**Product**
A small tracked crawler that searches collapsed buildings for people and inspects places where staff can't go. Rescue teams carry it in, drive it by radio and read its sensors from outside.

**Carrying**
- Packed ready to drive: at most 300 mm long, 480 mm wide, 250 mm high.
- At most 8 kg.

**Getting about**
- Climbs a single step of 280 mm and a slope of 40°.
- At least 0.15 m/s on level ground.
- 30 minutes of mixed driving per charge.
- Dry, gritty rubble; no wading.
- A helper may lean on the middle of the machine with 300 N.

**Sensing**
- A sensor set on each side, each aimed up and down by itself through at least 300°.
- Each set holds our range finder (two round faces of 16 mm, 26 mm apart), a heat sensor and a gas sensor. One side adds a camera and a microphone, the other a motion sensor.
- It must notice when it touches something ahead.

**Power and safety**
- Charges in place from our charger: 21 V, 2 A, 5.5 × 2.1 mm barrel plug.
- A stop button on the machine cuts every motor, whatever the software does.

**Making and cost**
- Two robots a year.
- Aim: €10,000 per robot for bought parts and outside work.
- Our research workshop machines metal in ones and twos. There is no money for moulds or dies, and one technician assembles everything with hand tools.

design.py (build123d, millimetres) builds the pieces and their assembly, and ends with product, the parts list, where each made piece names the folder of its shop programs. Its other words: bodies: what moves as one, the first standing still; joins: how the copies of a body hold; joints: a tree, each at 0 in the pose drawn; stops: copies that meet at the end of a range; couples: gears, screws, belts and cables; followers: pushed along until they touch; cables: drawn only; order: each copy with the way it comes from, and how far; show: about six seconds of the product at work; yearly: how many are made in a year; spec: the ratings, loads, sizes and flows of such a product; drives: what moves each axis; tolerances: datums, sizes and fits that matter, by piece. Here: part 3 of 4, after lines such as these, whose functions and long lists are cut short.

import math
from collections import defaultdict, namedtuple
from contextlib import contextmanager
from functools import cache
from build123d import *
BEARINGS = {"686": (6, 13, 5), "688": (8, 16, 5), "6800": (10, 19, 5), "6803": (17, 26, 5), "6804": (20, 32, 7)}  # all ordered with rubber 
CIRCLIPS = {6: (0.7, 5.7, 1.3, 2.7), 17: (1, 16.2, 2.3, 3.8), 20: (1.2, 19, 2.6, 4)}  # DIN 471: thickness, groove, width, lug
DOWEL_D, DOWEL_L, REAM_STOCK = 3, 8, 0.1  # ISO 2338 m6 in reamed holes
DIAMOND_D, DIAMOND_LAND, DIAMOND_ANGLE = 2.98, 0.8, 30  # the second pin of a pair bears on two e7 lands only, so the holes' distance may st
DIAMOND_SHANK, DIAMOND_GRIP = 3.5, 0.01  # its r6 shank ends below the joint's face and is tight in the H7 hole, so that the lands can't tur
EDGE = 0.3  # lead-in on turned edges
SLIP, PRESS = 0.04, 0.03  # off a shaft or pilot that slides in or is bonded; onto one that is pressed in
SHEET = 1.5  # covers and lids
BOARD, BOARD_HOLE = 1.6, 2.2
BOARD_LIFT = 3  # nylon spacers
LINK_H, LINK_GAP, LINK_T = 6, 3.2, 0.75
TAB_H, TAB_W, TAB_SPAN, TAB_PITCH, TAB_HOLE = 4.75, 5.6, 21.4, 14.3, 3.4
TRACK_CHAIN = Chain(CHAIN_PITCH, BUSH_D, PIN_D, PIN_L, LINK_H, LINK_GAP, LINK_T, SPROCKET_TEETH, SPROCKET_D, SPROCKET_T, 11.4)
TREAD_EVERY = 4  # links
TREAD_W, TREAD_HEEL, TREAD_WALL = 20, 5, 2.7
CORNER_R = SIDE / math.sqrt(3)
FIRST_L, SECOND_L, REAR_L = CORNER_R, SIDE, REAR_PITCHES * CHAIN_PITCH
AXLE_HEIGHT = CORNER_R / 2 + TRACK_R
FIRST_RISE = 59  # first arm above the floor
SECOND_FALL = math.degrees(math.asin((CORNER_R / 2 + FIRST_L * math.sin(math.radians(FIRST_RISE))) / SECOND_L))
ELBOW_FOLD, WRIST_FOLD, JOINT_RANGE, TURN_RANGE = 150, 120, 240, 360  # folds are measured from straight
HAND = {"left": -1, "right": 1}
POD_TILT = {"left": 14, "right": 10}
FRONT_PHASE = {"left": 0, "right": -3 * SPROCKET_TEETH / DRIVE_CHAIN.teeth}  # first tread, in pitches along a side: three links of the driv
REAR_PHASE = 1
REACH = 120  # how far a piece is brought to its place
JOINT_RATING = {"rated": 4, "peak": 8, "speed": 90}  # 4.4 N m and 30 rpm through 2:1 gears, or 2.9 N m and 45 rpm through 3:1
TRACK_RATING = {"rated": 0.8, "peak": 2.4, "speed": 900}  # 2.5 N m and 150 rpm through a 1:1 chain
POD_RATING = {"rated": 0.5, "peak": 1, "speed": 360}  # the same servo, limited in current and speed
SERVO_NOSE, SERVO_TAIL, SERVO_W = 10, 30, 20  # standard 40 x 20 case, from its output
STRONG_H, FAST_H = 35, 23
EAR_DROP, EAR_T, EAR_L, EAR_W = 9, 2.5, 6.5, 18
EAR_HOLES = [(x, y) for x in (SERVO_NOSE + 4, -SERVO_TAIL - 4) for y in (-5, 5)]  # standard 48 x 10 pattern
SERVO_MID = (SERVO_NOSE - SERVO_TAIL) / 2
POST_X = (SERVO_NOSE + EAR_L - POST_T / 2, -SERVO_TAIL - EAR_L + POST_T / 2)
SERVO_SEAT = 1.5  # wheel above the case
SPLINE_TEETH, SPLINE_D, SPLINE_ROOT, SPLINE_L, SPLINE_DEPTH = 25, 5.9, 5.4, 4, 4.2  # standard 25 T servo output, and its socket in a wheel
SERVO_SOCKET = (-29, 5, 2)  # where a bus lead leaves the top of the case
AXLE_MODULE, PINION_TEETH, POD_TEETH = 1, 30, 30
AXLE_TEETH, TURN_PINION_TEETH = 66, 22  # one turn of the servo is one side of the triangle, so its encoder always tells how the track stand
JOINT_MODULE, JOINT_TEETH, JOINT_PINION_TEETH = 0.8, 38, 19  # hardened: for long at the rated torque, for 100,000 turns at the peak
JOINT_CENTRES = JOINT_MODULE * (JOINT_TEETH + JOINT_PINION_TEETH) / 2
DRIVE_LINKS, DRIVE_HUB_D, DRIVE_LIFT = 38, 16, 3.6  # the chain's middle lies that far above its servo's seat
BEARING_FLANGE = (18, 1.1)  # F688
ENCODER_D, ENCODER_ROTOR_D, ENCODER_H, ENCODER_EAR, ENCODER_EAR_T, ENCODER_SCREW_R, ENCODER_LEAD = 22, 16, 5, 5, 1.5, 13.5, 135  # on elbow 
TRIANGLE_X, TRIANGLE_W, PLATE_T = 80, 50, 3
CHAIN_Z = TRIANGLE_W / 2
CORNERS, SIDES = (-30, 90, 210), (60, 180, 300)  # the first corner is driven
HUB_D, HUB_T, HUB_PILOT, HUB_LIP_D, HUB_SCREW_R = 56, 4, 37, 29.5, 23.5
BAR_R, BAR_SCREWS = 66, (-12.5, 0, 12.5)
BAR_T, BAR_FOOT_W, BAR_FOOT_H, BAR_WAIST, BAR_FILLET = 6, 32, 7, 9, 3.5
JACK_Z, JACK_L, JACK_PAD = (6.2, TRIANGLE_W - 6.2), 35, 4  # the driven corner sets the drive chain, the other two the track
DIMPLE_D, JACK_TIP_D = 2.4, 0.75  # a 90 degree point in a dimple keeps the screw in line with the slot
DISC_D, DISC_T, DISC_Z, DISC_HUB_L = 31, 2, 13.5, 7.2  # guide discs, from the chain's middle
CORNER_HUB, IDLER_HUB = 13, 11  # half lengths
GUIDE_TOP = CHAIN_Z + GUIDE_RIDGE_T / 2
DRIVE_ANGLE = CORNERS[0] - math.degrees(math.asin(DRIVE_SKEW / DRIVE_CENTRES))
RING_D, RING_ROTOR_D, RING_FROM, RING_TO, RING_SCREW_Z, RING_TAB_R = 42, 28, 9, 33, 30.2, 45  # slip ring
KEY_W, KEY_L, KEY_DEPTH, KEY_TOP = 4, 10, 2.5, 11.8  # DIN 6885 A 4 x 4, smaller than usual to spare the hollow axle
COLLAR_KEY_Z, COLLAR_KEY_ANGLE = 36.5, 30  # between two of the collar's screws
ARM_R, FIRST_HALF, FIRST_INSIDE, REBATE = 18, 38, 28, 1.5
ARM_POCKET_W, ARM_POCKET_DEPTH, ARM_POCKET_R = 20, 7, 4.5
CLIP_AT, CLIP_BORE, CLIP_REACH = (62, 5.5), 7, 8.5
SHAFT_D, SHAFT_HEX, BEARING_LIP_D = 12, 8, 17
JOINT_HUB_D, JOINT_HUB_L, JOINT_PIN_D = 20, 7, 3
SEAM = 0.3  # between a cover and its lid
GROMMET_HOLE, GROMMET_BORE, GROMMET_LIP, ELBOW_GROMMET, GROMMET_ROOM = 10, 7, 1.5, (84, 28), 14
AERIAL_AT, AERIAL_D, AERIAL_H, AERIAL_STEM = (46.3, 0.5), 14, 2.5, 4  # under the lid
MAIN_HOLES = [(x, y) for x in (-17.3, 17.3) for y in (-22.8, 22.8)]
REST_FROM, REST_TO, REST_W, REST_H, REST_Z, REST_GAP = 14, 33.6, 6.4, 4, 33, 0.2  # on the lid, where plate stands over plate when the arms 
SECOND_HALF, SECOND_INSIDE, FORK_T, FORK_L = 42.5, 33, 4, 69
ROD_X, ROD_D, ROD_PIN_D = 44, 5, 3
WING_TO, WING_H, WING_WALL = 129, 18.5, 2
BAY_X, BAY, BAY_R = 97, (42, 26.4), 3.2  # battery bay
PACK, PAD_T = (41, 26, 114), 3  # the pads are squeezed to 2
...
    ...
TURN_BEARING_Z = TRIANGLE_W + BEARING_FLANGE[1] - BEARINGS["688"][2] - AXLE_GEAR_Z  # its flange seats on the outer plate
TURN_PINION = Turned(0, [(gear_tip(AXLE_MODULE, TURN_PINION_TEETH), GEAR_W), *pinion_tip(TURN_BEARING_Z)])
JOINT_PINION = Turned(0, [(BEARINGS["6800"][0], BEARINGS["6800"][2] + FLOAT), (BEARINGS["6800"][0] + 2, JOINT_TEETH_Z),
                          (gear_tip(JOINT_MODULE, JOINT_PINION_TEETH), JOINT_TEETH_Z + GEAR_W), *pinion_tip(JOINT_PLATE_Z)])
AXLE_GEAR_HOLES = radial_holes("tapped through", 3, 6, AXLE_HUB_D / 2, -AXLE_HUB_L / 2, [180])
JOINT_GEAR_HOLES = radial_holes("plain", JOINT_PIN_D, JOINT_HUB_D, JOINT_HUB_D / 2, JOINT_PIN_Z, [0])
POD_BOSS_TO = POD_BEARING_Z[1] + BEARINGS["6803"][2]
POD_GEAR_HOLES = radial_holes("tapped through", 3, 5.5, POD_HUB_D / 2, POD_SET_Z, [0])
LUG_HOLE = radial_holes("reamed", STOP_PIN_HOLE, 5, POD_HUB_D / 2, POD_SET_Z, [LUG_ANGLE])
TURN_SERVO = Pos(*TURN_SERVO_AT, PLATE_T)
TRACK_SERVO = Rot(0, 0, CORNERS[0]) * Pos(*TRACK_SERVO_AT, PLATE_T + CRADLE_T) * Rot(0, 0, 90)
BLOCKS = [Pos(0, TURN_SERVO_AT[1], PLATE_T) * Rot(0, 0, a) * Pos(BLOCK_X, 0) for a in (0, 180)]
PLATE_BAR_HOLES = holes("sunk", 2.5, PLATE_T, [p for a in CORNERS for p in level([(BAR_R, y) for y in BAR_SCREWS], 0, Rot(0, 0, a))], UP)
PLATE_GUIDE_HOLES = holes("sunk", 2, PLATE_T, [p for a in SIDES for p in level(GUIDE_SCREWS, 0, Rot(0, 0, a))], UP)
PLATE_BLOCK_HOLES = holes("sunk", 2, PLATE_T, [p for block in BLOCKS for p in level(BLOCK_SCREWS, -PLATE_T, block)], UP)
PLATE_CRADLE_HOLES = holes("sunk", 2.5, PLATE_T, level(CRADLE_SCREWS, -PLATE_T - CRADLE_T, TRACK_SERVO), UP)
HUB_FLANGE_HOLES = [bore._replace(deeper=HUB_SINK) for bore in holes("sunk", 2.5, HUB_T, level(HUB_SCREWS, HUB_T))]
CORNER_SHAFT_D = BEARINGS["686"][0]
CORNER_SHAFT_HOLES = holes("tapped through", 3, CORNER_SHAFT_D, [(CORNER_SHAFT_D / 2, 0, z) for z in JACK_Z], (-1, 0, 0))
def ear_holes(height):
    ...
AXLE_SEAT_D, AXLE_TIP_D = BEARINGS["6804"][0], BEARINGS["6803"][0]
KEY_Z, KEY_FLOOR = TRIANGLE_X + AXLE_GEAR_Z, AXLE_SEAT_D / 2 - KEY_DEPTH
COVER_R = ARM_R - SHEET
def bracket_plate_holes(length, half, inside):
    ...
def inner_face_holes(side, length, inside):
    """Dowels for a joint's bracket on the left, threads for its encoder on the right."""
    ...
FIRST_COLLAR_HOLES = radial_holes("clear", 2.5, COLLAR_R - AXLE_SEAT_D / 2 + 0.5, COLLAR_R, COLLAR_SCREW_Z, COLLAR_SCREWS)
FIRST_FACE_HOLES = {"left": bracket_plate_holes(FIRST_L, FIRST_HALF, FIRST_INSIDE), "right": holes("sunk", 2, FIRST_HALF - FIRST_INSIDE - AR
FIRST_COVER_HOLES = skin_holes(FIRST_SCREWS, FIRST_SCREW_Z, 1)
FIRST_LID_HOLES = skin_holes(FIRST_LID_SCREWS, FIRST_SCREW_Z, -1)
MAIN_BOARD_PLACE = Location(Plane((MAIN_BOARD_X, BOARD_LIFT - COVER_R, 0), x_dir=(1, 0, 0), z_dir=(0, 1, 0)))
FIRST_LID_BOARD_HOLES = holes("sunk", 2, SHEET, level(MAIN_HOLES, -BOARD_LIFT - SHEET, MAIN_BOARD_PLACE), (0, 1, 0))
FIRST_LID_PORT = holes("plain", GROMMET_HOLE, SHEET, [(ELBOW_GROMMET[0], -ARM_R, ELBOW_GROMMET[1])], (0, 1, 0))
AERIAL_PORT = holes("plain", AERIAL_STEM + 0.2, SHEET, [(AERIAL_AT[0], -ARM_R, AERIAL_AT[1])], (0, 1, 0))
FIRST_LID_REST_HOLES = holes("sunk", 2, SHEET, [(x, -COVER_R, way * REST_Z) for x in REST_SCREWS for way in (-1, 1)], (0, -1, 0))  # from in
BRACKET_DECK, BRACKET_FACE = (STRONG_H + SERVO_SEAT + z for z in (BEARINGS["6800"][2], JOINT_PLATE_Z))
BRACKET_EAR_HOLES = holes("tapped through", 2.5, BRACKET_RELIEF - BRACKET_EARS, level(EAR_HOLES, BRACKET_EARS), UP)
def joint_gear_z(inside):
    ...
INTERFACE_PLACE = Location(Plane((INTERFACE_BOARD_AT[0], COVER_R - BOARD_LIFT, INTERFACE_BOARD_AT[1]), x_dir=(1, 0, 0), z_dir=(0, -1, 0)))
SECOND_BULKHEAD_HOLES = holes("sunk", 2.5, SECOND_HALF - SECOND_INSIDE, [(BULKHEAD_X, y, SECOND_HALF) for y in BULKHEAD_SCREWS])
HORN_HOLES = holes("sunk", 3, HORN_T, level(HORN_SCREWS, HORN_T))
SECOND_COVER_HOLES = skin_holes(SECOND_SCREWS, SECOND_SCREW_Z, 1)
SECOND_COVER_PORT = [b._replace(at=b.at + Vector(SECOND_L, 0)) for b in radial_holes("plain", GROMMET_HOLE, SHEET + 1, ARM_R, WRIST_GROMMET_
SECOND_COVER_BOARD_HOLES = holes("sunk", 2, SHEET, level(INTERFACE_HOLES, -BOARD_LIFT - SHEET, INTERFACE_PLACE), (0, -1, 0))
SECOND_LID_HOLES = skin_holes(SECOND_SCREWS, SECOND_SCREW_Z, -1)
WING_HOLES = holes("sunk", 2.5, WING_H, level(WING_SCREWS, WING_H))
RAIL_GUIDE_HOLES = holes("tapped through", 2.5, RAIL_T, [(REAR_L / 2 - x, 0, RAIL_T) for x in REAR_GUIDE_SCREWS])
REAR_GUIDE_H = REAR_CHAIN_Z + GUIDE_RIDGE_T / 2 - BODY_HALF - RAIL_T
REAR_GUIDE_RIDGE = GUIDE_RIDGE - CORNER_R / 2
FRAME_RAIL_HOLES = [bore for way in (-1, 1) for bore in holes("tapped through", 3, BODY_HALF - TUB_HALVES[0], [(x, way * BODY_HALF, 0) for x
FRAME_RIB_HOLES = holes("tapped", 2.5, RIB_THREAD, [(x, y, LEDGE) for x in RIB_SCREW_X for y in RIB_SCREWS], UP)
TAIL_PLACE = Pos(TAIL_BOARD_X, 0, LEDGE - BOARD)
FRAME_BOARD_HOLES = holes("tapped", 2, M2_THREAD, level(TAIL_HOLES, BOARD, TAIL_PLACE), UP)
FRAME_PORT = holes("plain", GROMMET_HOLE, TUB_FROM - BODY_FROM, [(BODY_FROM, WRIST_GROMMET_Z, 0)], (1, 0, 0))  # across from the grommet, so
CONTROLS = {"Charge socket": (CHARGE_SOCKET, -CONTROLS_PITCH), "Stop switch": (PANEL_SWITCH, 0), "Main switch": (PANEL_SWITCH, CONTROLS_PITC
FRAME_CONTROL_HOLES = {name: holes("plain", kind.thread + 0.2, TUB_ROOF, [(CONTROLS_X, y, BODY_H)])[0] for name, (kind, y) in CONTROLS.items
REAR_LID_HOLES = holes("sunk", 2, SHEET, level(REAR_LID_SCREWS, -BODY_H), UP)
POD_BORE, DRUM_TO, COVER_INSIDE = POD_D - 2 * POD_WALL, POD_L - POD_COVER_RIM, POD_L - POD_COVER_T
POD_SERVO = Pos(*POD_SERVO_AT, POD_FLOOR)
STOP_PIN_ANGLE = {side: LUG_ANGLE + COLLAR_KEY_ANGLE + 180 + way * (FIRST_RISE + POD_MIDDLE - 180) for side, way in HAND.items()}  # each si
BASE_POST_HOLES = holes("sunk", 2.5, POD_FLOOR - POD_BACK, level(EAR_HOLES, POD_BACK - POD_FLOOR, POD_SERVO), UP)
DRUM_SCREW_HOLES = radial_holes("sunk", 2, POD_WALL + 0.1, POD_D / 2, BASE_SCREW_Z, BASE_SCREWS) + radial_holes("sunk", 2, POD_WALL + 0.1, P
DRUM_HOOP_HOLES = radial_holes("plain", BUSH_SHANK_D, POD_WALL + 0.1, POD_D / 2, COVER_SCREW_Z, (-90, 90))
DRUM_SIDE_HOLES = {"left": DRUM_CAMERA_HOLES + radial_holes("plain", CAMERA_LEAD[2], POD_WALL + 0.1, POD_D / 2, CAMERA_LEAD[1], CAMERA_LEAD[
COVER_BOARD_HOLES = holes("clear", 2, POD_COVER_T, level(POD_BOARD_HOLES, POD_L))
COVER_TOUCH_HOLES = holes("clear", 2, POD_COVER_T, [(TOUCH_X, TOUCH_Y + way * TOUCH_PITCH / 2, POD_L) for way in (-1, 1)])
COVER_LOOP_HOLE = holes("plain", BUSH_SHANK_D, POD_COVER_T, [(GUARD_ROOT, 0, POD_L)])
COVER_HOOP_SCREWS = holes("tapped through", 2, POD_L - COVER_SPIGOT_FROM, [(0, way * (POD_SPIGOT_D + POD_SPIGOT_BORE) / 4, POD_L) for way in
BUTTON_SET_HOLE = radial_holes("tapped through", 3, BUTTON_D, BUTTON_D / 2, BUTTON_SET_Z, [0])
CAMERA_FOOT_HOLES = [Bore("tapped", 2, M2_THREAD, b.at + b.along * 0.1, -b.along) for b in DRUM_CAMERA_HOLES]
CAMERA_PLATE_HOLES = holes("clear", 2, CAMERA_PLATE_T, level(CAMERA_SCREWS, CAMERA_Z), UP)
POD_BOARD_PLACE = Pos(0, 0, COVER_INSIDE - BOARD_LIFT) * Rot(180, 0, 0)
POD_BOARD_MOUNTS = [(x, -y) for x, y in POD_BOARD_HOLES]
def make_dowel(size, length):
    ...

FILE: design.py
@cache
def make_diamond_pin():  # its shank is pressed in; the lands of its head face along x
    with BuildPart() as part:
        add(make_dowel(DOWEL_D + DIAMOND_GRIP, DOWEL_L))
        with BuildSketch(Plane.XY.offset(DIAMOND_SHANK)):
            Circle(DOWEL_D)
            Circle(DIAMOND_D / 2, mode=Mode.SUBTRACT)
        extrude(amount=DOWEL_L - DIAMOND_SHANK, mode=Mode.SUBTRACT)
        slope = math.tan(math.radians(DIAMOND_ANGLE))
        tip = (math.sqrt(DIAMOND_D**2 - DIAMOND_LAND**2) + DIAMOND_LAND / slope) / 2
        with BuildSketch(Plane.XY.offset(DIAMOND_SHANK)):
            Circle(DOWEL_D)
            Polygon((tip, 0), (0, tip * slope), (-tip, 0), (0, -tip * slope), align=None, mode=Mode.SUBTRACT)
        extrude(amount=DOWEL_L - DIAMOND_SHANK, mode=Mode.SUBTRACT)
    return part.part


@cache
def make_spacer():
    with BuildPart() as part:
        Cylinder(2, BOARD_LIFT, align=FOOT)
        Cylinder(BOARD_HOLE / 2, BOARD_LIFT, align=FOOT, mode=Mode.SUBTRACT)
    return part.part


@cache
def make_bearing_ring(name, outer):
    bore, outside, width = BEARINGS[name]
    race = bore + 0.32 * (outside - bore)
    small, large = (race + 0.4, outside) if outer else (bore, race)
    with BuildPart() as part:
        Cylinder(large / 2, width, align=FOOT)
        Cylinder(small / 2, width, align=FOOT, mode=Mode.SUBTRACT)
        chamfer([e for e in part.edges().filter_by(GeomType.CIRCLE) if abs(2 * e.radius - (outside if outer else bore)) < 0.01], EDGE)
    return part.part


@cache
def make_flanged_ring():
    across, thickness = BEARING_FLANGE
    _, outside, width = BEARINGS["688"]
    with BuildPart() as part:
        add(make_bearing_ring("688", True))
        with BuildSketch(Plane.XY.offset(width)):
            Circle(across / 2)
            Circle(outside / 2 - 2 * EDGE, mode=Mode.SUBTRACT)
        extrude(amount=-thickness)
    return part.part


@cache
def make_circlip(shaft):
    thickness, groove, width, lug = CIRCLIPS[shaft]
    with BuildPart() as part:
        with BuildSketch():
            with Locations((0, 0.2 * width)):
                Circle(groove / 2 + 0.8 * width)
            Rectangle(2.3 * lug, groove / 2 + lug, align=(Align.CENTER, Align.MAX))
            Circle(groove / 2 + lug, mode=Mode.INTERSECT)
            Circle(groove / 2, mode=Mode.SUBTRACT)
            Rectangle(0.55 * lug, groove + lug, align=(Align.CENTER, Align.MAX), mode=Mode.SUBTRACT)
            with Locations(*[(way * 0.7 * lug, -math.sqrt((groove / 2 + 0.55 * lug) ** 2 - (0.7 * lug) ** 2)) for way in (-1, 1)]):
                Circle(0.22 * lug, mode=Mode.SUBTRACT)
        extrude(amount=thickness)
    return part.part


@cache
def make_key():
    with BuildPart() as part:
        with BuildSketch():
            SlotOverall(KEY_L, KEY_W)
        extrude(amount=KEY_W)
    return part.part


@cache
def make_spring_pin():
    with BuildPart() as part:
        Cylinder(JOINT_PIN_D / 2, JOINT_HUB_D, align=HEAD)
        Cylinder(JOINT_PIN_D / 2 - 0.6, JOINT_HUB_D, align=HEAD, mode=Mode.SUBTRACT)
        Box(0.36, JOINT_PIN_D, JOINT_HUB_D, align=(Align.CENTER, Align.MAX, Align.MAX), mode=Mode.SUBTRACT)
    return part.part


@cache
def make_servo_case(height):
    x, y, z = SERVO_SOCKET
    with BuildPart() as part:
        with BuildSketch():
            with Locations((SERVO_MID, 0)):
                RectangleRounded(SERVO_NOSE + SERVO_TAIL, SERVO_W, 1.5)
        extrude(amount=height)
        with Locations((SERVO_MID, 0, height - EAR_DROP)):
            Box(SERVO_NOSE + SERVO_TAIL + 2 * EAR_L, EAR_W, EAR_T, align=FOOT)
        with Locations((0, 0, height)):
            Cylinder(6.5, 1, align=FOOT)
            Cylinder(4.05, 12, mode=Mode.SUBTRACT)
        with Locations((x, y, height), (x, -y, height)):  # two keyed bus sockets
            Box(7, 8, 2 * z, align=(Align.MIN, Align.CENTER, Align.MIN))
        drill(holes("clear", 2.5, EAR_T, level(EAR_HOLES, height - EAR_DROP + EAR_T)))
    return part.part


SERVO_OUTPUT_HOLE = holes("tapped", 3, 7, [(0, 0, SPLINE_L)])


@cache
def make_servo_output():
    with BuildPart() as part:
        Cylinder(4, 6 + SERVO_SEAT - 0.05, align=HEAD)
        extrude(spline(SLIP), amount=SPLINE_L, dir=UP)
        drill(SERVO_OUTPUT_HOLE)
    return part.part


ENCODER_HOLES = holes("clear", 2, ENCODER_EAR_T, [(0, way * ENCODER_SCREW_R, ENCODER_EAR_T) for way in (-1, 1)])


@cache
def make_encoder_stator():
    with BuildPart() as part:
        with BuildSketch():
            SlotCenterToCenter(2 * ENCODER_SCREW_R, ENCODER_EAR, rotation=90)
        extrude(amount=ENCODER_EAR_T)
        Cylinder(ENCODER_D / 2, ENCODER_H, align=FOOT)
        Cylinder(ENCODER_ROTOR_D / 2 + 0.2, ENCODER_H, align=FOOT, mode=Mode.SUBTRACT)
        drill(ENCODER_HOLES)
    return part.part


@cache
def make_encoder_rotor():
    with BuildPart() as part:
        revolve(turned_section(Turned(0, [(ENCODER_ROTOR_D, ENCODER_H)], [(SHAFT_D - SLIP - PRESS, ENCODER_H)])))
    return part.part


RING_SET_HOLE = radial_holes("tapped through", 3, 5, RING_ROTOR_D / 2, RING_SCREW_Z, [90])
RING_TAB_HOLE = holes("clear", 2, 1, [(0, RING_TAB_R, GUIDE_TOP + 1)])


@cache
def make_slip_ring_stator():
    with BuildPart() as part:
        with Locations((0, 0, RING_FROM)):
            Cylinder(RING_D / 2, GUIDE_TOP + 1 - RING_FROM, align=FOOT)
        with Locations((0, 0, GUIDE_TOP)):  # torque tab
            Box(8, RING_TAB_R + 4, 1, align=(Align.CENTER, Align.MIN, Align.MIN))
        Cylinder(RING_ROTOR_D / 2 + 0.2, RING_TO, align=FOOT, mode=Mode.SUBTRACT)
        drill(RING_TAB_HOLE)
    return part.part


@cache
def make_slip_ring_rotor():
    with BuildPart() as part:
        revolve(turned_section(Turned(RING_FROM, [(RING_ROTOR_D, RING_TO)], [(AXLE_SEAT_D + SLIP, RING_TO)])))
        drill(RING_SET_HOLE)
    return part.part


@cache
def make_battery_pack():
    with BuildPart() as part:
        with BuildSketch():
            RectangleRounded(*PACK[:2], 3)
        extrude(amount=PACK[2] / 2, both=True)
    return part.part


@cache
def make_grommet(wall):
    flange = GROMMET_HOLE + 2 * GROMMET_LIP
    with BuildPart() as part:
        revolve(turned_section(Turned(-wall - GROMMET_LIP, [(flange, -wall), (GROMMET_HOLE, 0), (flange, GROMMET_LIP)], [(GROMMET_BORE, GROMMET_LIP)])))
    return part.part


@cache
def make_wrist_grommet():
    """The same grommet, as it sits in the cover's round end."""
    with BuildPart() as part:
        with BuildSketch(Plane.YZ):
            with Locations((0, -ARM_R)):
                for radius, mode in zip((ARM_R + GROMMET_LIP, ARM_R, COVER_R, COVER_R - GROMMET_LIP), 2 * (Mode.ADD, Mode.SUBTRACT)):
                    Circle(radius, mode=mode)
        extrude(amount=GROMMET_HOLE, both=True)
        Cylinder(GROMMET_HOLE / 2 + GROMMET_LIP, ARM_R, mode=Mode.INTERSECT)
        Cylinder(GROMMET_HOLE / 2, 2 * SHEET, align=HEAD)
        Cylinder(GROMMET_BORE / 2, ARM_R, mode=Mode.SUBTRACT)
    return part.part


@cache
def make_aerial():
    with BuildPart() as part:
        revolve(turned_section(Turned(-SHEET, [(AERIAL_STEM, 0), (AERIAL_D, AERIAL_H, 1)])))
    return part.part


@cache
def make_lead_sleeve():
    with BuildPart() as part:
        Cylinder(CAMERA_LEAD[2] / 2, POD_WALL + 2)
        Cylinder(CAMERA_LEAD[2] / 2 - 0.7, POD_WALL + 2, mode=Mode.SUBTRACT)
    return part.part

@cache
def make_guard_knot():
    """A turn of wire round the crossing, corner to corner."""
    bend = (WIRE_D + KNOT_D) / 2
    with BuildPart() as part:
        with BuildSketch(Plane.XZ, mode=Mode.PRIVATE) as turn:
            RectangleRounded(2 * bend * math.sqrt(2), 2 * bend + WIRE_D, bend)
        path = turn.sketch.wire()
        with BuildSketch(Plane(path @ 0, z_dir=path % 0)):
            Circle(KNOT_D / 2)
        sweep(path=path)
    return part.part


@cache
def make_cable_clip():
    with BuildPart() as part:
        with Locations((0, 3, 0)):
            Box(6, CLIP_REACH + 3, 1, align=(Align.CENTER, Align.MAX, Align.MIN))
        with Locations(Location((0, -CLIP_REACH, CLIP_BORE / 2 + 0.9), (0, 90, 0))):
            Cylinder(CLIP_BORE / 2 + 0.8, 6)
            Cylinder(CLIP_BORE / 2, 6, mode=Mode.SUBTRACT)
        drill(holes("clear", 2, 1, [(0, 0, 1)]))
    return part.part


@cache
def make_plug(kind):  # socket and plug together
    across, _, height = PLUGS[kind]
    with BuildPart() as part:
        Box(*PLUGS[kind], align=FOOT)
        if kind != "Pack":
            with Locations((across / 2, 0, height)):
                Box(*PLUG_LATCH, align=(Align.MIN, Align.CENTER, Align.MAX))
    return part.part


@cache
def make_panel_body(kind):
    with BuildPart() as part:
        Cylinder(kind.thread / 2, kind.depth, align=HEAD)
        Cylinder(kind.flange / 2, kind.flange_t, align=FOOT)
        chamfer(part.edges().group_by(Axis.Z)[-1], EDGE)
        with Locations(*[(0, way * kind.tabs / 2, -kind.depth) for way in (-1, 1)]):
            Box(*PANEL_TAB, align=HEAD)
        with Locations((0, 0, kind.flange_t)):
            if kind is PANEL_SWITCH:
                Cylinder(PUSH_D / 2 + 0.05, PUSH_L + PUSH_STROKE, align=HEAD, mode=Mode.SUBTRACT)
            else:  # for a 5.5 x 2.1 barrel plug
                Cylinder(2.9, 9.5, align=HEAD, mode=Mode.SUBTRACT)
                Cylinder(1, 9.5, align=HEAD)
    return part.part


@cache
def make_push_button(mushroom):
    across, gap, height = STOP_HEAD
    with BuildPart() as part:
        Cylinder(PUSH_D / 2, PUSH_L, align=HEAD)
        if mushroom:
            Cylinder(PUSH_D / 2, gap, align=FOOT)
            with Locations((0, 0, gap)):
                Cylinder(across / 2, height, align=FOOT)
            fillet(part.edges().group_by(Axis.Z)[-1], height / 2)
    return part.part


@cache
def make_sonar():
    back = SONAR_FACE - SONAR_L
    with BuildPart() as part:
        with BuildSketch(Plane.YZ.offset(back)):
            Rectangle(*SONAR_BOARD)
        extrude(amount=-BOARD)
        with BuildSketch(Plane.YZ.offset(back)):
            with Locations((-SONAR_PITCH / 2, 0), (SONAR_PITCH / 2, 0)):
                Circle(SONAR_D / 2)
        extrude(amount=SONAR_L)
        with BuildSketch(Plane.YZ.offset(SONAR_FACE)):
            with Locations((-SONAR_PITCH / 2, 0), (SONAR_PITCH / 2, 0)):
                Circle(SONAR_D / 2 - 1.5)
        extrude(amount=-1.5, mode=Mode.SUBTRACT)
        with BuildSketch(Plane.YZ.offset(back)):
            for z, d in SONAR_EYES:
                with Locations((0, z)):
                    Circle(d / 2)
        extrude(amount=POD_D / 2 + 0.3 - back)
    return part.part


@cache
def make_sonar_mesh():
    with BuildPart() as part:
        Cylinder(SONAR_D / 2 - 1.5, 0.5, align=FOOT)
        with Locations((0, 0, 0.5)):
            Cone(SONAR_CONE[0] / 2, SONAR_CONE[1] / 2, SONAR_CONE[2], align=FOOT)
    return part.part


@cache
def make_port_sensor(side):
    with BuildPart() as part:
        Cylinder(PORT_D[side] / 2, PORT_L[side], align=HEAD)
        fillet(part.edges().group_by(Axis.Z)[-1], 3 if side == "right" else 0.5)
    return part.part


@cache
def make_thermopile():
    with BuildPart() as part:
        revolve(turned_section(Turned(0, [(THERMOPILE_D, THERMOPILE_L)], [(0, THERMOPILE_L - 1), (THERMOPILE_D - 3, THERMOPILE_L)])))
    return part.part


@cache
def make_gas_sensor():
    height = BOARD_LIFT + POD_COVER_T + GAS_H
    with BuildPart() as part:
        revolve(turned_section(Turned(0, [(GAS_D, height)], [(0, height - 1), (GAS_D - 2, height)])))
    return part.part


PLUNGER = Location((TOUCH_FREE, -TOUCH_Y, TOUCH_T / 2), (0, 90, 0))


@cache
def make_touch_plunger():
    with BuildPart() as part:
        Cylinder(0.8, 4.2 - TOUCH_TRAVEL, align=HEAD)
    return part.part


@cache
def make_touch_switch():
    with BuildPart() as part:
        with Locations((1.75, 0, 0)):
            Box(6.5, 12.8, TOUCH_T, align=FOOT)
        with Locations(PLUNGER):
            Cylinder(0.85, 4.2, align=HEAD, mode=Mode.SUBTRACT)
        with Locations(*[(-3, y, TOUCH_T / 2) for y in (-TOUCH_PINS, 0, TOUCH_PINS)]):
            Box(3.5, 0.5, 1.2)
        drill(holes("plain", 2.1, TOUCH_T, [(0, way * TOUCH_PITCH / 2, TOUCH_T) for way in (-1, 1)]))
    return part.part


CAMERA_HOLES = holes("tapped", 2, 5, [(x - CAMERA_AT[0], y - CAMERA_AT[1], 0) for x, y in CAMERA_SCREWS], UP)


@cache
def make_camera():
    with BuildPart() as part:
        Box(*CAMERA, align=FOOT)
        chamfer(part.edges(), 0.8)
        with Locations(Location((CAMERA[0] / 2, 0, CAMERA[2] / 2), (0, 90, 0))):
            Cylinder(4.5, 6, align=FOOT)
            with Locations((0, 0, 6)):
                Cone(1.5, 3.5, 1.5, align=HEAD, mode=Mode.SUBTRACT)
        drill(CAMERA_HOLES)
    return part.part


# ================================================================ where the links stand: x along a link, z across the robot
FLIP = Rot(180, 0, 0)
FRONT = Location(Plane((0, 0, AXLE_HEIGHT), x_dir=(0, 1, 0), z_dir=(1, 0, 0)))
FIRST = FRONT * Rot(0, 0, FIRST_RISE)
SECOND = FIRST * Pos(FIRST_L, 0) * Rot(0, 0, -FIRST_RISE - SECOND_FALL)
REAR = SECOND * Pos(SECOND_L, 0) * Rot(0, 0, SECOND_FALL)
FRAME = REAR * Rot(-90, 0, 0)
OUTWARD = {"left": FLIP, "right": Location()}
TRIANGLE = {"left": FRONT * Rot(0, 180, 0) * Pos(0, 0, TRIANGLE_X), "right": FRONT * Pos(0, 0, TRIANGLE_X)}
POD = {side: FRONT * Rot(0, 0, 180 - POD_TILT[side]) * OUTWARD[side] * Pos(0, 0, POD_X) for side in HAND}
AXLE_PLACE = {side: FIRST * OUTWARD[side] * Rot(0, 0, COLLAR_KEY_ANGLE) for side in HAND}
ELBOW_BEND = FIRST_RISE + SECOND_FALL

# ================================================================ copies, bodies, joints and order of assembly
PLACES, BODIES = defaultdict(list), defaultdict(list, {"left triangle": []})
JOINS, JOINTS, STOPS, COUPLES, FOLLOWERS, DRIVES, STEPS = [], [], [], [], [], [], [[]]
SCREW_NAMES = {"ISO10642": "Countersunk screw", "ISO4762": "Cap screw", "ISO7380": "Button screw", "ISO7045": "Pan screw", "ISO4026": "Set screw"}
SCREWS = {}
SERVOS = {"Strong": STRONG_H, "Turn": STRONG_H, "Fast": FAST_H}
HORN_SCREWS_OF = {"Pinion": ("ISO7380", 8, HORN_HOLE), "Servo sprocket": ("ISO7380", 8, HORN_HOLE),
                  "Turn pinion": ("ISO10642", 14, sunk_horn_hole(TURN_PINION)), "Joint pinion": ("ISO10642", 20, sunk_horn_hole(JOINT_PINION))}


def numbers(vector):
    return [round(v, 4) + 0.0 for v in vector]


def heading(frame, way=UP):
    return numbers((frame * Pos(way)).position - frame.position)


def fit(piece, body, place):
    """Adds a copy and gives its name."""
    PLACES[piece].append(place)
    BODIES[body].append(f"{piece}-{len(PLACES[piece])}")
    return BODIES[body][-1]


def bring(copies, way, travel):
    STEPS[-1].append({"put": copies, "from": way, "travel": travel} if STEPS[-1] else {"put": copies})


def put(piece, body, *places, way=UP, travel=REACH):
    """Copies come along their own axis, and those that come the same way share a step."""
    copies, steps = [fit(piece, body, place) for place in places], defaultdict(list)
    for copy, place in zip(copies, places):
        steps[tuple(heading(place, way))].append(copy)
    for direction, alike in steps.items():
        bring(alike, list(direction), travel)
    return copies


def hook_in(copy, frame, way, travel):
    """Comes in along z beside its place, and is then pushed across into it."""
    STEPS[-1].append({"put": [copy], "path": [heading(frame, Vector(way) * travel), heading(frame, (0, 0, REACH))]})


@contextmanager
def group(name, frame, way=UP, travel=REACH, hooked=False, **otherwise):
    """What is built aside and then brought in as one."""
    STEPS.append([])
    yield
    steps = STEPS.pop()
    STEPS[-1].append({"group": name, "steps": steps})
    if hooked:
        hook_in(f"@{name}", frame, way, travel)
    else:
        bring([f"@{name}"], heading(frame, way), travel)
        STEPS[-1][-1].update(otherwise)


def screw(standard, length, body, frame, bores, lift=0, spare=3):
    size = bores[0].size
    piece = f"{SCREW_NAMES[standard]} M{size}x{length}"
    SCREWS[piece] = f"{standard} M{size}x{length}"
    return put(piece, body, *[frame * mouth(bore, lift - bore.deeper) for bore in bores], travel=length + spare)


def bearing(size, housing, outer_body, inner_body, place):
    """Pressed into its housing from the place's +z."""
    rings = [fit(f"Bearing {size} outer ring", outer_body, place), fit(f"Bearing {size} inner ring", inner_body, place)]
    bring(rings, heading(place), 3 * BEARINGS[size][2])
    JOINS.append([rings[0], housing, "press"])


def press_in(piece, body, housing, *places, travel=REACH):
    copies = put(piece, body, *places, travel=travel)
    JOINS.extend([copy, housing, "press"] for copy in copies)
    return copies


def hinge(name, on, moves, frame, **more):
    JOINTS.append({"name": name, "type": "hinge", "on": on, "moves": moves, "at": numbers(frame.position), "axis": [1, 0, 0], **more})


def meshing(gear, teeth, seat, pinion_teeth):
    """The place of a pinion on its seat, turned so that its teeth fall into the gear's gaps."""
    at = (gear.inverse() * seat).position
    toward = math.degrees(math.atan2(at.Y, at.X))
    return gear * Pos(at) * Rot(0, 0, 180 + 180 / pinion_teeth + toward * (1 + teeth / pinion_teeth))


def servo_seat(kind, place):
    return place * Pos(0, 0, SERVOS[kind] + SERVO_SEAT)


def servo(joint, kind, body, place, wheel, wheel_place, rating, hung=None):
    """A servo on its four ear screws, or hung from those holes by the ears' other side, and the wheel on its output; gives the wheel's name."""
    output = f"{joint} servo"
    unit = [fit(f"{kind} servo case", body, place), fit(f"{kind} servo output", output, wheel_place)]
    bring(unit, heading(place, DOWN if hung else UP), REACH)
    screw("ISO4762", 8, body, place, hung or ear_holes(SERVOS[kind]), EAR_T)
    copy, = put(wheel, output, wheel_place)
    standard, length, bores = HORN_SCREWS_OF[wheel]
    screw(standard, length, output, wheel_place, bores)
    hinge(output, body, output, wheel_place)
    DRIVES.append({"joint": joint, "by": unit, **rating})
    return copy


def lay(piece, body, place, how="wound"):
    copy = fit(piece, body, place)
    STEPS[-1].append({"put": [copy], "in_place": how})
    return copy


def board_on_spacers(piece, body, place, mounts, standard, length, frame, bores, plugs=()):
    put("Spacer M2x3", body, *[place * Pos(x, y, -BOARD_LIFT) for x, y in mounts])
    copy, = put(piece, body, place)
    screw(standard, length, body, frame, bores)
    put("Nut M2", body, *[place * Pos(x, y, BOARD) for x, y in mounts], travel=6)
    JOINS.extend([*put(f"{kind} connector", body, place * Pos(*at, BOARD)), copy, "solder"] for kind, at in plugs)
    return copy


def track(chain_piece, tread_piece, body, frame, shafts, phase):
    """The treads are screwed to the chain before it goes on; gives the chain's name."""
    links = [frame * link * Pos(0, TAB_H) for link in chain_links(TRACK_CHAIN, shafts, phase)[::TREAD_EVERY]]
    bores = [b._replace(at=(link * Pos(b.at)).position, along=Vector(heading(link, b.along))) for link in links for b in STRIP_HOLES]
    copy, = put(chain_piece, body, frame)
    put(tread_piece, body, *links, way=(0, 1, 0))
    for link in links:  # pushed along the hose, then down into its holes
        hook_in(fit("Tread strip", body, link), link, (0, 1, 0), TREAD_WALL + 0.1)
    screw("ISO7380", 5, body, Location(), bores, LINK_T, spare=15)
    return copy


def idling_sprocket(piece, body, shaft_body, place, hub, inner_hub=None):
    copy, = put(piece, body, place)
    for end, z in zip(OUTWARD.values(), (inner_hub or hub, hub)):
        bearing("686", copy, body, shaft_body, place * end * Pos(0, 0, z - BEARINGS["686"][2]))
    return copy


def joint_servo_place(frame, length, inside):
    return frame * FLIP * Pos(length - JOINT_CENTRES, 0, inside - BRACKET_FACE)


def joint_drive(joint, body, next_body, frame, next_frame, length, half, inside, plate, shaft):
    """Left plate of an arm with the bearings, shaft, gears and servo of the joint at its end; gives the shaft's name."""
    left, output, seat = frame * FLIP, f"{joint} servo", joint_servo_place(frame, length, inside)
    housing, = put(plate, body, left)
    bearing("6800", housing, body, next_body, frame * Pos(length, 0, REBATE - half))
    bearing("688", housing, body, output, frame * Pos(length - JOINT_CENTRES, 0, -inside - BEARINGS["688"][2]))
    for pin, bore in zip(("Dowel 3x8", "Diamond pin 3x8"), inner_face_holes("left", length, inside)):  # the lands stand across the line between the two
        press_in(pin, body, housing, left * Pos(bore.at + bore.along * DOWEL_L / 2) * FLIP)
    gear_place = next_frame * Pos(0, 0, joint_gear_z(inside))
    with group(f"{joint} shaft", frame):
        shaft_copy, = put(shaft, next_body, next_frame)
        gear, = put("Joint gear", next_body, gear_place)
        press_in("Spring pin", next_body, gear, gear_place * mouth(JOINT_GEAR_HOLES[0]))
    with group(f"{joint} drive", frame):
        bracket, = put("Joint bracket", body, seat)
        bearing("6800", bracket, body, output, servo_seat("Strong", seat))
        pinion_place = meshing(gear_place, JOINT_TEETH, servo_seat("Strong", seat), JOINT_PINION_TEETH) * FLIP
        pinion_copy = servo(joint, "Strong", body, seat, "Joint pinion", pinion_place, JOINT_RATING, BRACKET_EAR_HOLES)
    screw("ISO10642", 16, body, left, bracket_plate_holes(length, half, inside))
    COUPLES.append({"follows": output, "drive": joint, "ratio": -JOINT_TEETH / JOINT_PINION_TEETH, "between": [pinion_copy, gear]})
    return shaft_copy


def encoder_place(frame, length, inside):
    return frame * Pos(length, 0, inside) * FLIP


def closing_plate(plate, body, next_body, frame, length, half, inside, shaft):
    """Right plate of an arm with its bearing, and the encoder that reads the joint's own angle."""
    housing, = put(plate, body, frame)
    bearing("6800", housing, body, next_body, frame * Pos(length, 0, half - REBATE) * FLIP)
    place = encoder_place(frame, length, inside)
    unit = [fit("Encoder stator", body, place), fit("Encoder rotor", next_body, place)]
    bring(unit, heading(place), REACH)
    screw("ISO7045", 5, body, place, ENCODER_HOLES)
    JOINS.append([unit[1], shaft, "press"])


def key(place):
    put("Key", "first arm", place * Pos(KEY_FLOOR, 0) * Rot(0, 90, 0), travel=6)


def build_first_arm():
    body = "first arm"
    shaft = joint_drive("elbow", body, "second arm", FIRST, SECOND, FIRST_L, FIRST_HALF, FIRST_INSIDE, "First arm left plate", "Elbow shaft")
    put("First arm cover", body, FIRST)
    with group("first arm right side", FIRST):
        closing_plate("First arm right plate", body, "second arm", FIRST, FIRST_L, FIRST_HALF, FIRST_INSIDE, shaft)
        put("Cable clip", body, CLIP)
        screw("ISO10642", 6, body, FIRST, FIRST_FACE_HOLES["right"])
        put("Nut M2", body, CLIP * Pos(0, 0, 1), travel=10)
    screw("ISO10642", 5, body, FIRST, FIRST_COVER_HOLES)
    for side, axle in AXLE_PLACE.items():
        with group(f"{side} axle", axle):
            put("Axle", body, axle)
            key(axle * Pos(0, 0, COLLAR_KEY_Z))
        screw("ISO4762", 10, body, FIRST * OUTWARD[side], FIRST_COLLAR_HOLES)


def build_second_arm():
    body = "second arm"
    with group("second arm left side", SECOND, DOWN, 2 * REACH):
        shaft = joint_drive("wrist", body, "rear unit", SECOND, REAR, SECOND_L, SECOND_HALF, SECOND_INSIDE, "Second arm left plate", "Wrist shaft")
        put("Bulkhead", body, SECOND)
        screw("ISO10642", 16, body, SECOND * FLIP, SECOND_BULKHEAD_HOLES)
        put("Fork rod", body, SECOND * Pos(ROD_X, 0))
        with group("second arm cover", SECOND):
            cover, = put("Second arm cover", body, SECOND)
            grommet, = put("Wrist grommet", body, SECOND * Location(Plane(SECOND_COVER_PORT[0].at, x_dir=UP, z_dir=-SECOND_COVER_PORT[0].along)))
            plugs = [(kind, INTERFACE_SOCKETS[name]) for kind, name in (("Pack", "pack"), ("Link", "link"), ("Bus", "tail"))]
            board_on_spacers("Interface board", body, SECOND * INTERFACE_PLACE, INTERFACE_HOLES, "ISO10642", 8, SECOND, SECOND_COVER_BOARD_HOLES, plugs)
        JOINS.append([grommet, cover, "snap"])
    with group("second arm right side", SECOND):
        closing_plate("Second arm right plate", body, "rear unit", SECOND, SECOND_L, SECOND_HALF, SECOND_INSIDE, shaft)
    screw("ISO10642", 16, body, SECOND, SECOND_BULKHEAD_HOLES)
    screw("ISO10642", 5, body, SECOND, SECOND_COVER_HOLES)
    for outward in OUTWARD.values():
        horn = SECOND * outward * Pos(0, 0, SECOND_HALF)
        put("Elbow horn", body, horn)
        screw("ISO10642", 8, body, horn, HORN_HOLES)
    put("Battery pack", body, SECOND * Pos(BAY_X, 0), travel=2 * REACH)  # it is charged in place
    for side, outward in OUTWARD.items():
        wing = SECOND * outward * Pos(0, 0, SECOND_HALF)
        with group(f"{side} wing", wing):
            shell, = put("Battery wing", body, wing)
            pad, = put("Battery pad", body, wing * Pos(BAY_X, 0, WING_H - WING_WALL - PAD_T), way=DOWN)
        JOINS.append([pad, shell, "glue"])
        screw("ISO10642", 25, body, wing, WING_HOLES)


def close_arms():
    """The lids go on last, when every lead has been laid and plugged in; the first swings up past the fork rod."""
    body, swing = "first arm", {"at": numbers((FIRST * Pos(FIRST_L - SEAM, -ARM_R)).position), "axis": heading(FIRST), "angle": 25}
    with group("first arm lid", FIRST, Vector(-5, -1, 0).normalized(), turn=swing):
        lid, = put("First arm lid", body, FIRST)
        put("Arm rest", body, *[FIRST * Pos(0, -ARM_R, way * REST_Z) for way in (-1, 1)], way=(0, -1, 0))
        screw("ISO10642", 5, body, FIRST, FIRST_LID_REST_HOLES)
        aerial, = put("Aerial", body, FIRST * mouth(AERIAL_PORT[0]))
        JOINS.append([aerial, lid, "glue"])
        put("Grommet", body, FIRST * mouth(FIRST_LID_PORT[0]))
        plugs = [("Link", MAIN_SOCKETS["link"]), *[("Bus", MAIN_SOCKETS[side]) for side in HAND]]
        board_on_spacers("Main board", body, FIRST * MAIN_BOARD_PLACE, MAIN_HOLES, "ISO10642", 8, FIRST, FIRST_LID_BOARD_HOLES, plugs)
    screw("ISO10642", 5, body, FIRST, FIRST_LID_HOLES)
    put("Second arm lid", "second arm", SECOND, way=(0, -1, 0), travel=3 * ARM_R)
    screw("ISO10642", 5, "second arm", SECOND, SECOND_LID_HOLES)


def control(name, body):
    """A socket or a latching switch in the frame's roof, on its nut."""
    kind, place = CONTROLS[name][0], FRAME * mouth(FRAME_CONTROL_HOLES[name])
    unit, button, top = [fit(name, body, place)], f"{name} button", place * Pos(0, 0, kind.flange_t)
    if kind is PANEL_SWITCH:
        unit.append(fit(button, button.lower(), top))
        JOINTS.append({"name": button.lower(), "type": "slide", "on": body, "moves": button.lower(), "at": numbers(top.position), "axis": heading(place, DOWN), "range": [0, PUSH_STROKE], "holds_by": unit})
    bring(unit, heading(place), 3 * kind.depth)
    put(f"Panel nut M{kind.thread}", body, place * Pos(0, 0, -TUB_ROOF) * FLIP, travel=2 * kind.depth)


def build_rear_unit():
    body, wheels, rail_screws = "rear unit", {}, {"left": FRAME_RAIL_HOLES[3:], "right": FRAME_RAIL_HOLES[:3]}
    rails = {side: REAR * outward * Pos(0, 0, BODY_HALF) for side, outward in OUTWARD.items()}
    put("Rear rail", body, *rails.values())
    with group("rear frame", REAR, (1, 0, 0), 2 * REACH):
        frame, = put("Rear frame", body, FRAME)
        put("Frame grommet", body, FRAME * mouth(FRAME_PORT[0]))
        for name in CONTROLS:
            control(name, body)
        put("Tail board", body, FRAME * TAIL_PLACE, way=DOWN)
        screw("ISO7045", 5, body, FRAME, FRAME_BOARD_HOLES, BOARD)
        ribs = [REAR * Pos(REAR_SERVO_X + x, 0) * Rot(0, turn, 0) for x, turn in zip(POST_X, (0, 180))]
        with group("rear servos", FRAME, DOWN):
            put("Servo rib", body, *ribs)
            for side, outward in OUTWARD.items():
                place = REAR * outward * Pos(REAR_SERVO_X, 0, REAR_SERVO_Z)
                wheels[side] = servo(f"{side} rear track", "Fast", body, place, "Servo sprocket", servo_seat("Fast", place) * Rot(0, 0, DRIVE_TURN), TRACK_RATING)
        put("Cap screw M2.5x20", body, *[FRAME * mouth(bore, RIB_H - WASHER_T) for bore in FRAME_RIB_HOLES], travel=RIB_SCREW_L + 3)
        for side, outward in OUTWARD.items():
            joint, stub = f"{side} rear track", REAR * outward * Pos(REAR_L, 0)
            place = stub * Pos(0, 0, REAR_CHAIN_Z) * Rot(0, 0, REAR_TURN)
            press_in("Stub shaft", body, frame, stub)
            with group(f"{side} rear sprocket", place):
                wheel = idling_sprocket("Rear sprocket", joint, body, place, IDLER_HUB, -REAR_BEARING_Z)
            put("Circlip 6", body, place * Pos(0, 0, IDLER_HUB))
            hinge(joint, body, joint, place)
            loop = lay("Drive chain", body, REAR * outward * Pos(REAR_SERVO_X, 0, REAR_CHAIN_Z + REAR_DRIVE_Z))  # fed in open, and closed with its connecting link
            COUPLES.append({"follows": f"{joint} servo", "drive": joint, "between": [wheels[side], wheel], "belt": loop})
            wheels[side] = wheel
        put("Rear lid", body, FRAME, way=DOWN)
        screw("ISO10642", 5, body, FRAME, REAR_LID_HOLES)
    for side, outward in OUTWARD.items():
        screw("ISO7380", 10, body, FRAME, rail_screws[side], RAIL_T)
        idler, place = f"{side} rear idler", REAR * outward * Pos(0, 0, REAR_CHAIN_Z) * Rot(0, 0, REAR_TURN)
        with group(idler, place):
            wheel = idling_sprocket("Rear idler", idler, body, place, IDLER_HUB)
        put("Circlip 6", body, place * Pos(0, 0, IDLER_HUB))
        hinge(idler, body, idler, place)
        with group(f"{side} rear chain", place):  # it is laid round its sprockets and closed with a connecting link
            loop = track("Rear chain", "Rear tread", body, REAR * Pos(0, 0, HAND[side] * REAR_CHAIN_Z), REAR_SHAFTS, REAR_PHASE)
        guide = REAR * Pos(REAR_L / 2, 0) * Rot(0, 180 * (side == "left"), 0) * Pos(0, 0, BODY_HALF + RAIL_T)
        hook_in(fit("Rear guide", body, guide), guide, (0, 1, 0), (REAR_GUIDE_RIDGE - REAR_GUIDE_TOP) / 2)
        screw("ISO10642", 16, body, rails[side], RAIL_GUIDE_HOLES, REAR_GUIDE_H - REAR_GUIDE_SINK)
        COUPLES.append({"follows": idler, "drive": f"{side} rear track", "between": [wheel, wheels[side]], "belt": loop})


def hub(body, plate_place):
    """A flange with its bearing on a plate's outer face."""
    place = plate_place * FLIP
    flange, = put("Hub flange", body, place)
    screw("ISO10642", 6, body, place, HUB_FLANGE_HOLES)
    bearing("6804", flange, body, "first arm", place * Pos(0, 0, HUB_T - BEARINGS["6804"][2]))


def corner_roller(side, angle, name):
    """Gives the sprocket's name. Its discs are bonded on: a press would squeeze the bearings under them."""
    piece, outer_disc = ("Drive sprocket", "Belt disc") if angle == CORNERS[0] else ("Corner sprocket", "Guide disc")
    body, centre = f"{side} triangle", polar(CORNER_R, angle)
    shaft = TRIANGLE[side] * Pos(centre) * Rot(0, 0, angle)
    middle = TRIANGLE[side] * Pos(*centre, CHAIN_Z)
    with group(f"{name} roller", shaft, (-1, 0, 0), DISC_D, hooked=True):
        wheel = idling_sprocket(piece, name, body, middle * Rot(0, 0, sprocket_turn(TRACK_CHAIN, FRONT_SHAFTS, FRONT_PHASE[side])), CORNER_HUB)
        ends = put("Guide disc", name, middle * FLIP) + put(outer_disc, name, middle)
        JOINS.extend([end, wheel, "glue"] for end in ends)
        put("Corner shaft", body, shaft, way=DOWN)
        put("Circlip 6", body, shaft * Pos(0, 0, CHAIN_Z + CORNER_HUB))
        tip = BAR_R + BAR_T / 2 + JACK_PAD - (DIMPLE_D - JACK_TIP_D) / 2
        put("Jack screw", body, *[shaft * mouth(bore, tip + JACK_L - CORNER_R - CORNER_SHAFT_D / 2) for bore in CORNER_SHAFT_HOLES])
    hinge(name, body, name, middle)
    return wheel

def build_triangle(side):
    body, frame, axle = f"{side} triangle", TRIANGLE[side], AXLE_PLACE[side]
    turn, drive = f"{side} turn", f"{side} track"
    gear_place = axle * Pos(0, 0, KEY_Z)
    drive_place = frame * Pos((frame.inverse() * servo_seat("Fast", frame * TRACK_SERVO)).position) * Rot(0, 0, DRIVE_ANGLE)
    rollers = dict(zip(CORNERS, (drive, f"{side} top idler", f"{side} bottom idler")))
    with group(f"{side} inner side", frame, travel=2 * REACH):
        put("Inner plate", body, frame)
        hub(body, frame)
        with group(f"{side} front chain", frame):
            loop = track(f"{side.title()} front chain", "Front tread", body, frame * Pos(0, 0, CHAIN_Z), FRONT_SHAFTS, FRONT_PHASE[side])
            wheels = {name: corner_roller(side, angle, name) for angle, name in rollers.items()}
        for corner in [frame * Rot(0, 0, a) for a in CORNERS]:
            hook_in(fit("Cross bar", body, corner * Location(Plane((BAR_R, 0, CHAIN_Z), x_dir=(0, 1, 0), z_dir=(1, 0, 0)))), corner, (-1, 0, 0), DIMPLE_D)
        screw("ISO10642", 8, body, frame, PLATE_BAR_HOLES)
        for guide in [frame * Rot(0, 0, a) for a in SIDES]:
            hook_in(fit("Chain guide", body, guide), guide, (0, -1, 0), LINK_H / 3)
        screw("ISO10642", 8, body, frame, PLATE_GUIDE_HOLES)
        put("Servo block", body, *[frame * block for block in BLOCKS])
        screw("ISO10642", 8, body, frame, PLATE_BLOCK_HOLES)
        pinion_place = meshing(gear_place, AXLE_TEETH, servo_seat("Turn", frame * TURN_SERVO), TURN_PINION_TEETH)
        pinion_copy = servo(turn, "Turn", body, frame * TURN_SERVO, "Turn pinion", pinion_place, JOINT_RATING)
        put("Servo cradle", body, frame * TRACK_SERVO)
        screw("ISO10642", 6, body, frame, PLATE_CRADLE_HOLES)
        small = servo(drive, "Fast", body, frame * TRACK_SERVO, "Servo sprocket", drive_place * Rot(0, 0, DRIVE_TURN), TRACK_RATING)
        drive_chain = lay("Drive chain", body, drive_place * Pos(0, 0, DRIVE_LIFT))
    COUPLES.append({"follows": f"{drive} servo", "drive": drive, "between": [small, wheels[drive]], "belt": drive_chain})
    stator, rotor = frame * Rot(0, 0, SIDES[1]), frame * Rot(0, 0, SIDES[0])
    bring([fit("Slip ring stator", body, stator), fit("Slip ring rotor", "first arm", rotor)], heading(frame), 2 * REACH)
    screw("ISO7045", 6, body, stator, RING_TAB_HOLE)
    screw("ISO4026", 4, "first arm", rotor, RING_SET_HOLE)
    key(gear_place)
    gear, = put("Axle gear", "first arm", gear_place)
    screw("ISO4026", 5, "first arm", gear_place, AXLE_GEAR_HOLES)
    COUPLES.append({"follows": f"{turn} servo", "drive": turn, "ratio": HAND[side] * AXLE_TEETH / TURN_PINION_TEETH, "between": [pinion_copy, gear]})
    outer = frame * Pos(0, 0, TRIANGLE_W) * Rot(0, 180, 0)
    with group(f"{side} outer side", frame):
        plate, = put("Outer plate", body, outer)
        hub(body, outer)
        place = pinion_place * Pos(0, 0, TURN_BEARING_Z)
        rings = [fit("Flanged bearing outer ring", body, place), fit("Flanged bearing inner ring", f"{turn} servo", place)]
        bring(rings, heading(place), REACH)
        JOINS.append([rings[0], plate, "press"])
    screw("ISO10642", 8, body, outer, PLATE_BAR_HOLES)
    put("Circlip 20", "first arm", axle * Pos(0, 0, TRIANGLE_X + TRIANGLE_W + HUB_T))
    COUPLES.extend({"follows": name, "drive": drive, "between": [wheels[name], wheels[drive]], "belt": loop} for name in wheels if name != drive)


def build_pod(side):
    body, frame, gear_place = f"{side} pod", POD[side], AXLE_PLACE[side] * Pos(0, 0, POD_X)
    seat, middle = frame * POD_SERVO, POD_TILT[side] - POD_MIDDLE
    with group(f"{side} pod base", frame):
        base, = put("Pod base", body, frame)
        inboard, outboard = POD_BEARING_Z
        bearing("6803", base, body, "first arm", frame * Pos(0, 0, inboard + BEARINGS["6803"][2]) * FLIP)
        bearing("6803", base, body, "first arm", frame * Pos(0, 0, outboard))
        pin, = press_in("Dowel 2.5x12", body, base, frame * Pos(*polar(STOP_PIN_R, STOP_PIN_ANGLE[side]), POD_BOSS_TO - STOP_PIN_L / 2))
        put("Servo post", body, *[seat * Pos(x, 0) * Rot(0, 0, turn) for x, turn in zip(POST_X, (0, 180))])
        screw("ISO10642", 8, body, frame, BASE_POST_HOLES)
    put("Circlip 17", "first arm", gear_place * Pos(0, 0, POD_BOSS_TO))
    with group(f"{side} pod gear", gear_place):
        gear, = put("Pod gear", "first arm", gear_place)
        lug, = press_in("Dowel 2.5x8", "first arm", gear, gear_place * mouth(LUG_HOLE[0], LUG_FROM - POD_HUB_D / 2))
    screw("ISO4026", 5, "first arm", gear_place, POD_GEAR_HOLES)
    STOPS.extend({"joint": body, "at": middle + way * POD_RANGE / 2, "between": [pin, lug]} for way in (-1, 1))
    # The mesh is set and held by the servo's two tail screws; the pinion then comes off once, for the two under it
    pinion_copy = servo(body, "Fast", body, seat, "Pinion", meshing(gear_place, POD_TEETH, servo_seat("Fast", seat), PINION_TEETH), POD_RATING)
    COUPLES.append({"follows": f"{body} servo", "drive": body, "ratio": POD_TEETH / PINION_TEETH, "between": [pinion_copy, gear]})
    with group(f"{side} pod drum", frame):
        drum, = put(f"{side.title()} pod drum", body, frame)
        sonar = [fit("Sonar", body, frame * Pos(0, 0, SONAR_Z))]
        sonar += [fit("Sonar mesh", body, frame * Pos(SONAR_FACE - 1.5, way * SONAR_PITCH / 2, SONAR_Z) * Rot(0, 90, 0)) for way in (-1, 1)]
        bring(sonar, heading(frame, (-1, 0, 0)), 20)
        sensor, = put(PORT_SENSOR[side], body, frame * Pos(PORT_FACE[side], *PORT_AT) * Rot(0, 90, 0), travel=20)
        thermopile, = put("Thermopile", body, frame * Pos(THERMOPILE_FACE - THERMOPILE_L, *THERMOPILE_AT) * Rot(0, 90, 0), travel=20)
        bushes = put("Guard bush", body, *[frame * mouth(bore) for bore in DRUM_HOOP_HOLES])
        JOINS.extend([copy, drum, "glue"] for copy in (sonar[0], sensor, thermopile, *bushes))
        if side == "left":
            sleeve, = put("Lead sleeve", body, frame * mouth(DRUM_SIDE_HOLES[side][-1], -POD_WALL / 2))
            JOINS.append([sleeve, drum, "glue"])
            put("Camera bracket", body, frame, way=(1, 0, 0))
            screw("ISO7045", 6, body, frame, CAMERA_FOOT_HOLES, POD_WALL - 0.06)
            put("Camera", body, frame * Pos(*CAMERA_AT, CAMERA_Z + CAMERA_PLATE_T))
            screw("ISO7045", 8, body, frame, CAMERA_PLATE_HOLES)
    screw("ISO10642", 6, body, frame, DRUM_SCREW_HOLES[:len(BASE_SCREWS)])
    with group(f"{side} pod cover", frame):
        cover, = put("Pod cover", body, frame)
        root, = put("Guard bush", body, frame * mouth(COVER_LOOP_HOLE[0]))
        board = board_on_spacers("Pod board", body, frame * POD_BOARD_PLACE, POD_BOARD_MOUNTS, "ISO4762", 10, frame, COVER_BOARD_HOLES)
        gas, = put("Gas sensor", body, frame * Pos(*GAS_AT, COVER_INSIDE - BOARD_LIFT))
        posts = [frame * mouth(bore, -POD_COVER_T) * FLIP for bore in COVER_TOUCH_HOLES]
        block, = put("Stop block", body, frame, way=DOWN)
        switch, button = frame * Pos(TOUCH_X, TOUCH_Y, GUARD_Z - TOUCH_T / 2), f"{side} guard switch"
        unit = [fit("Guard switch", body, switch), fit("Guard switch plunger", button, switch * PLUNGER)]
        bring(unit, heading(frame, DOWN), REACH)
        screw("ISO4762", 16, body, frame, COVER_TOUCH_HOLES)
        put("Nut M2", body, *[post * Pos(0, 0, TOUCH_LIFT + TOUCH_T) for post in posts], travel=6)
        tip = frame * Location(Plane((TOUCH_X + TOUCH_FREE, 0, GUARD_Z), x_dir=DOWN, z_dir=(1, 0, 0)))
        pusher, = put("Guard button", f"{side} guard", tip, way=(1, 0, 0))
        loop, = put("Guard loop", f"{side} guard", frame * Rot(90, 0, 0), way=(1, 0, 0))
        screw("ISO4026", 4, f"{side} guard", tip, BUTTON_SET_HOLE)
    screw("ISO10642", 6, body, frame, DRUM_SCREW_HOLES[len(BASE_SCREWS):])
    hoop, = put("Guard hoop", body, frame * Rot(0, 0, 90) * Rot(90, 0, 0), way=(0, 1, 0))
    screw("ISO4026", 5, body, frame, COVER_HOOP_SCREWS, COVER_SCREW_Z + WIRE_D / 2 + 5 - POD_L)
    knot = lay("Guard knot", body, frame * Pos(0, 0, GUARD_TOP - WIRE_D / 2) * Rot(0, 0, 45), "tied")
    JOINS.extend([[gas, board, "solder"], [root, cover, "glue"], [loop, root, "glue"], [knot, hoop, "tie"], [knot, loop, "tie"]])
    JOINTS.append({"name": button, "type": "slide", "on": body, "moves": button, "at": numbers((switch * PLUNGER).position), "axis": heading(frame, (-1, 0, 0)), "range": [0, TOUCH_TRAVEL]})
    FOLLOWERS.append({"joint": button, "between": [unit[1], pusher], "toward": -1})
    STOPS.append({"joint": f"{side} guard", "at": GUARD_GIVE, "between": [pusher, block]})
    # The wire bends along its whole length
    hinge(f"{side} guard", body, f"{side} guard", frame * Pos(0, 0, GUARD_TOP), axis=heading(frame, (0, 1, 0)), range=[0, GUARD_GIVE], flexes=loop)
    hinge(body, "first arm", body, frame, range=[middle - POD_RANGE / 2, middle + POD_RANGE / 2])


CLIP = FIRST * Pos(*CLIP_AT, FIRST_INSIDE + ARM_POCKET_DEPTH) * Rot(0, 180, 0)
PORT_SENSOR = {"left": "Microphone", "right": "Motion sensor"}
ELBOW_RANGE = [round(ELBOW_BEND - ELBOW_FOLD + end, 1) for end in (0, JOINT_RANGE)]
WRIST_RANGE = [round(-SECOND_FALL - WRIST_FOLD + end, 1) for end in (0, JOINT_RANGE)]

# The slip rings let the triangles turn without end
hinge("left turn", "left triangle", "first arm", TRIANGLE["left"], range=[-TURN_RANGE, TURN_RANGE])
hinge("right turn", "first arm", "right triangle", TRIANGLE["right"], range=[-TURN_RANGE, TURN_RANGE])
hinge("elbow", "first arm", "second arm", SECOND, range=ELBOW_RANGE)
hinge("wrist", "second arm", "rear unit", REAR, range=WRIST_RANGE)
build_first_arm()
build_second_arm()
build_rear_unit()
for hand in HAND:
    build_triangle(hand)
    build_pod(hand)
close_arms()


# ================================================================ pieces
ALUMINIUM, HARD_ALUMINIUM, SHEET_ALUMINIUM = "aluminium 6061-T6", "aluminium 7075-T6", "aluminium 5052-H32"
STAINLESS, GEAR_STEEL = "stainless steel 303", "alloy steel 42CrMo4"
MADE = {
    (ALUMINIUM, "bright aluminium"): [
        "Inner plate", "Outer plate", "Hub flange", "Cross bar", "Servo block", "Guide disc", "Belt disc", "Tread strip",
        "First arm left plate", "First arm right plate", "Second arm left plate", "Second arm right plate", "Joint bracket", "Elbow horn",
        "Bulkhead", "Battery wing", "Rear rail", "Rear frame", "Servo rib", "Servo post", "Stop block", "Guard button", "Arm rest"],
    (ALUMINIUM, "black anodised"): ["Servo cradle", "Pod base", "Left pod drum", "Right pod drum", "Pod cover", "Camera bracket", "Guard bush"],
    (HARD_ALUMINIUM, "aluminium"): ["Corner sprocket", "Drive sprocket", "Rear idler", "Rear sprocket", "Servo sprocket"],
    (SHEET_ALUMINIUM, "satin aluminium"): ["First arm cover", "First arm lid", "Second arm cover", "Second arm lid", "Rear lid"],
    (STAINLESS, "stainless steel"): ["Axle", "Corner shaft", "Elbow shaft", "Fork rod"],
    (GEAR_STEEL, "steel"): ["Axle gear", "Pinion", "Turn pinion", "Joint gear", "Joint pinion", "Pod gear", "Wrist shaft", "Stub shaft"],  # bought quenched and tempered
    ("stainless spring steel 301", "stainless steel"): ["Guard loop", "Guard hoop"],  # EN 10270-3 wire
    ("acetal (POM)", "black plastic"): ["Chain guide", "Rear guide"],
    ("rubber EPDM", "black rubber"): ["Front tread", "Rear tread"],
    ("foam", "black foam"): ["Battery pad"],
    ("FR4", "green plastic"): ["Main board", "Interface board", "Pod board", "Tail board"],
}
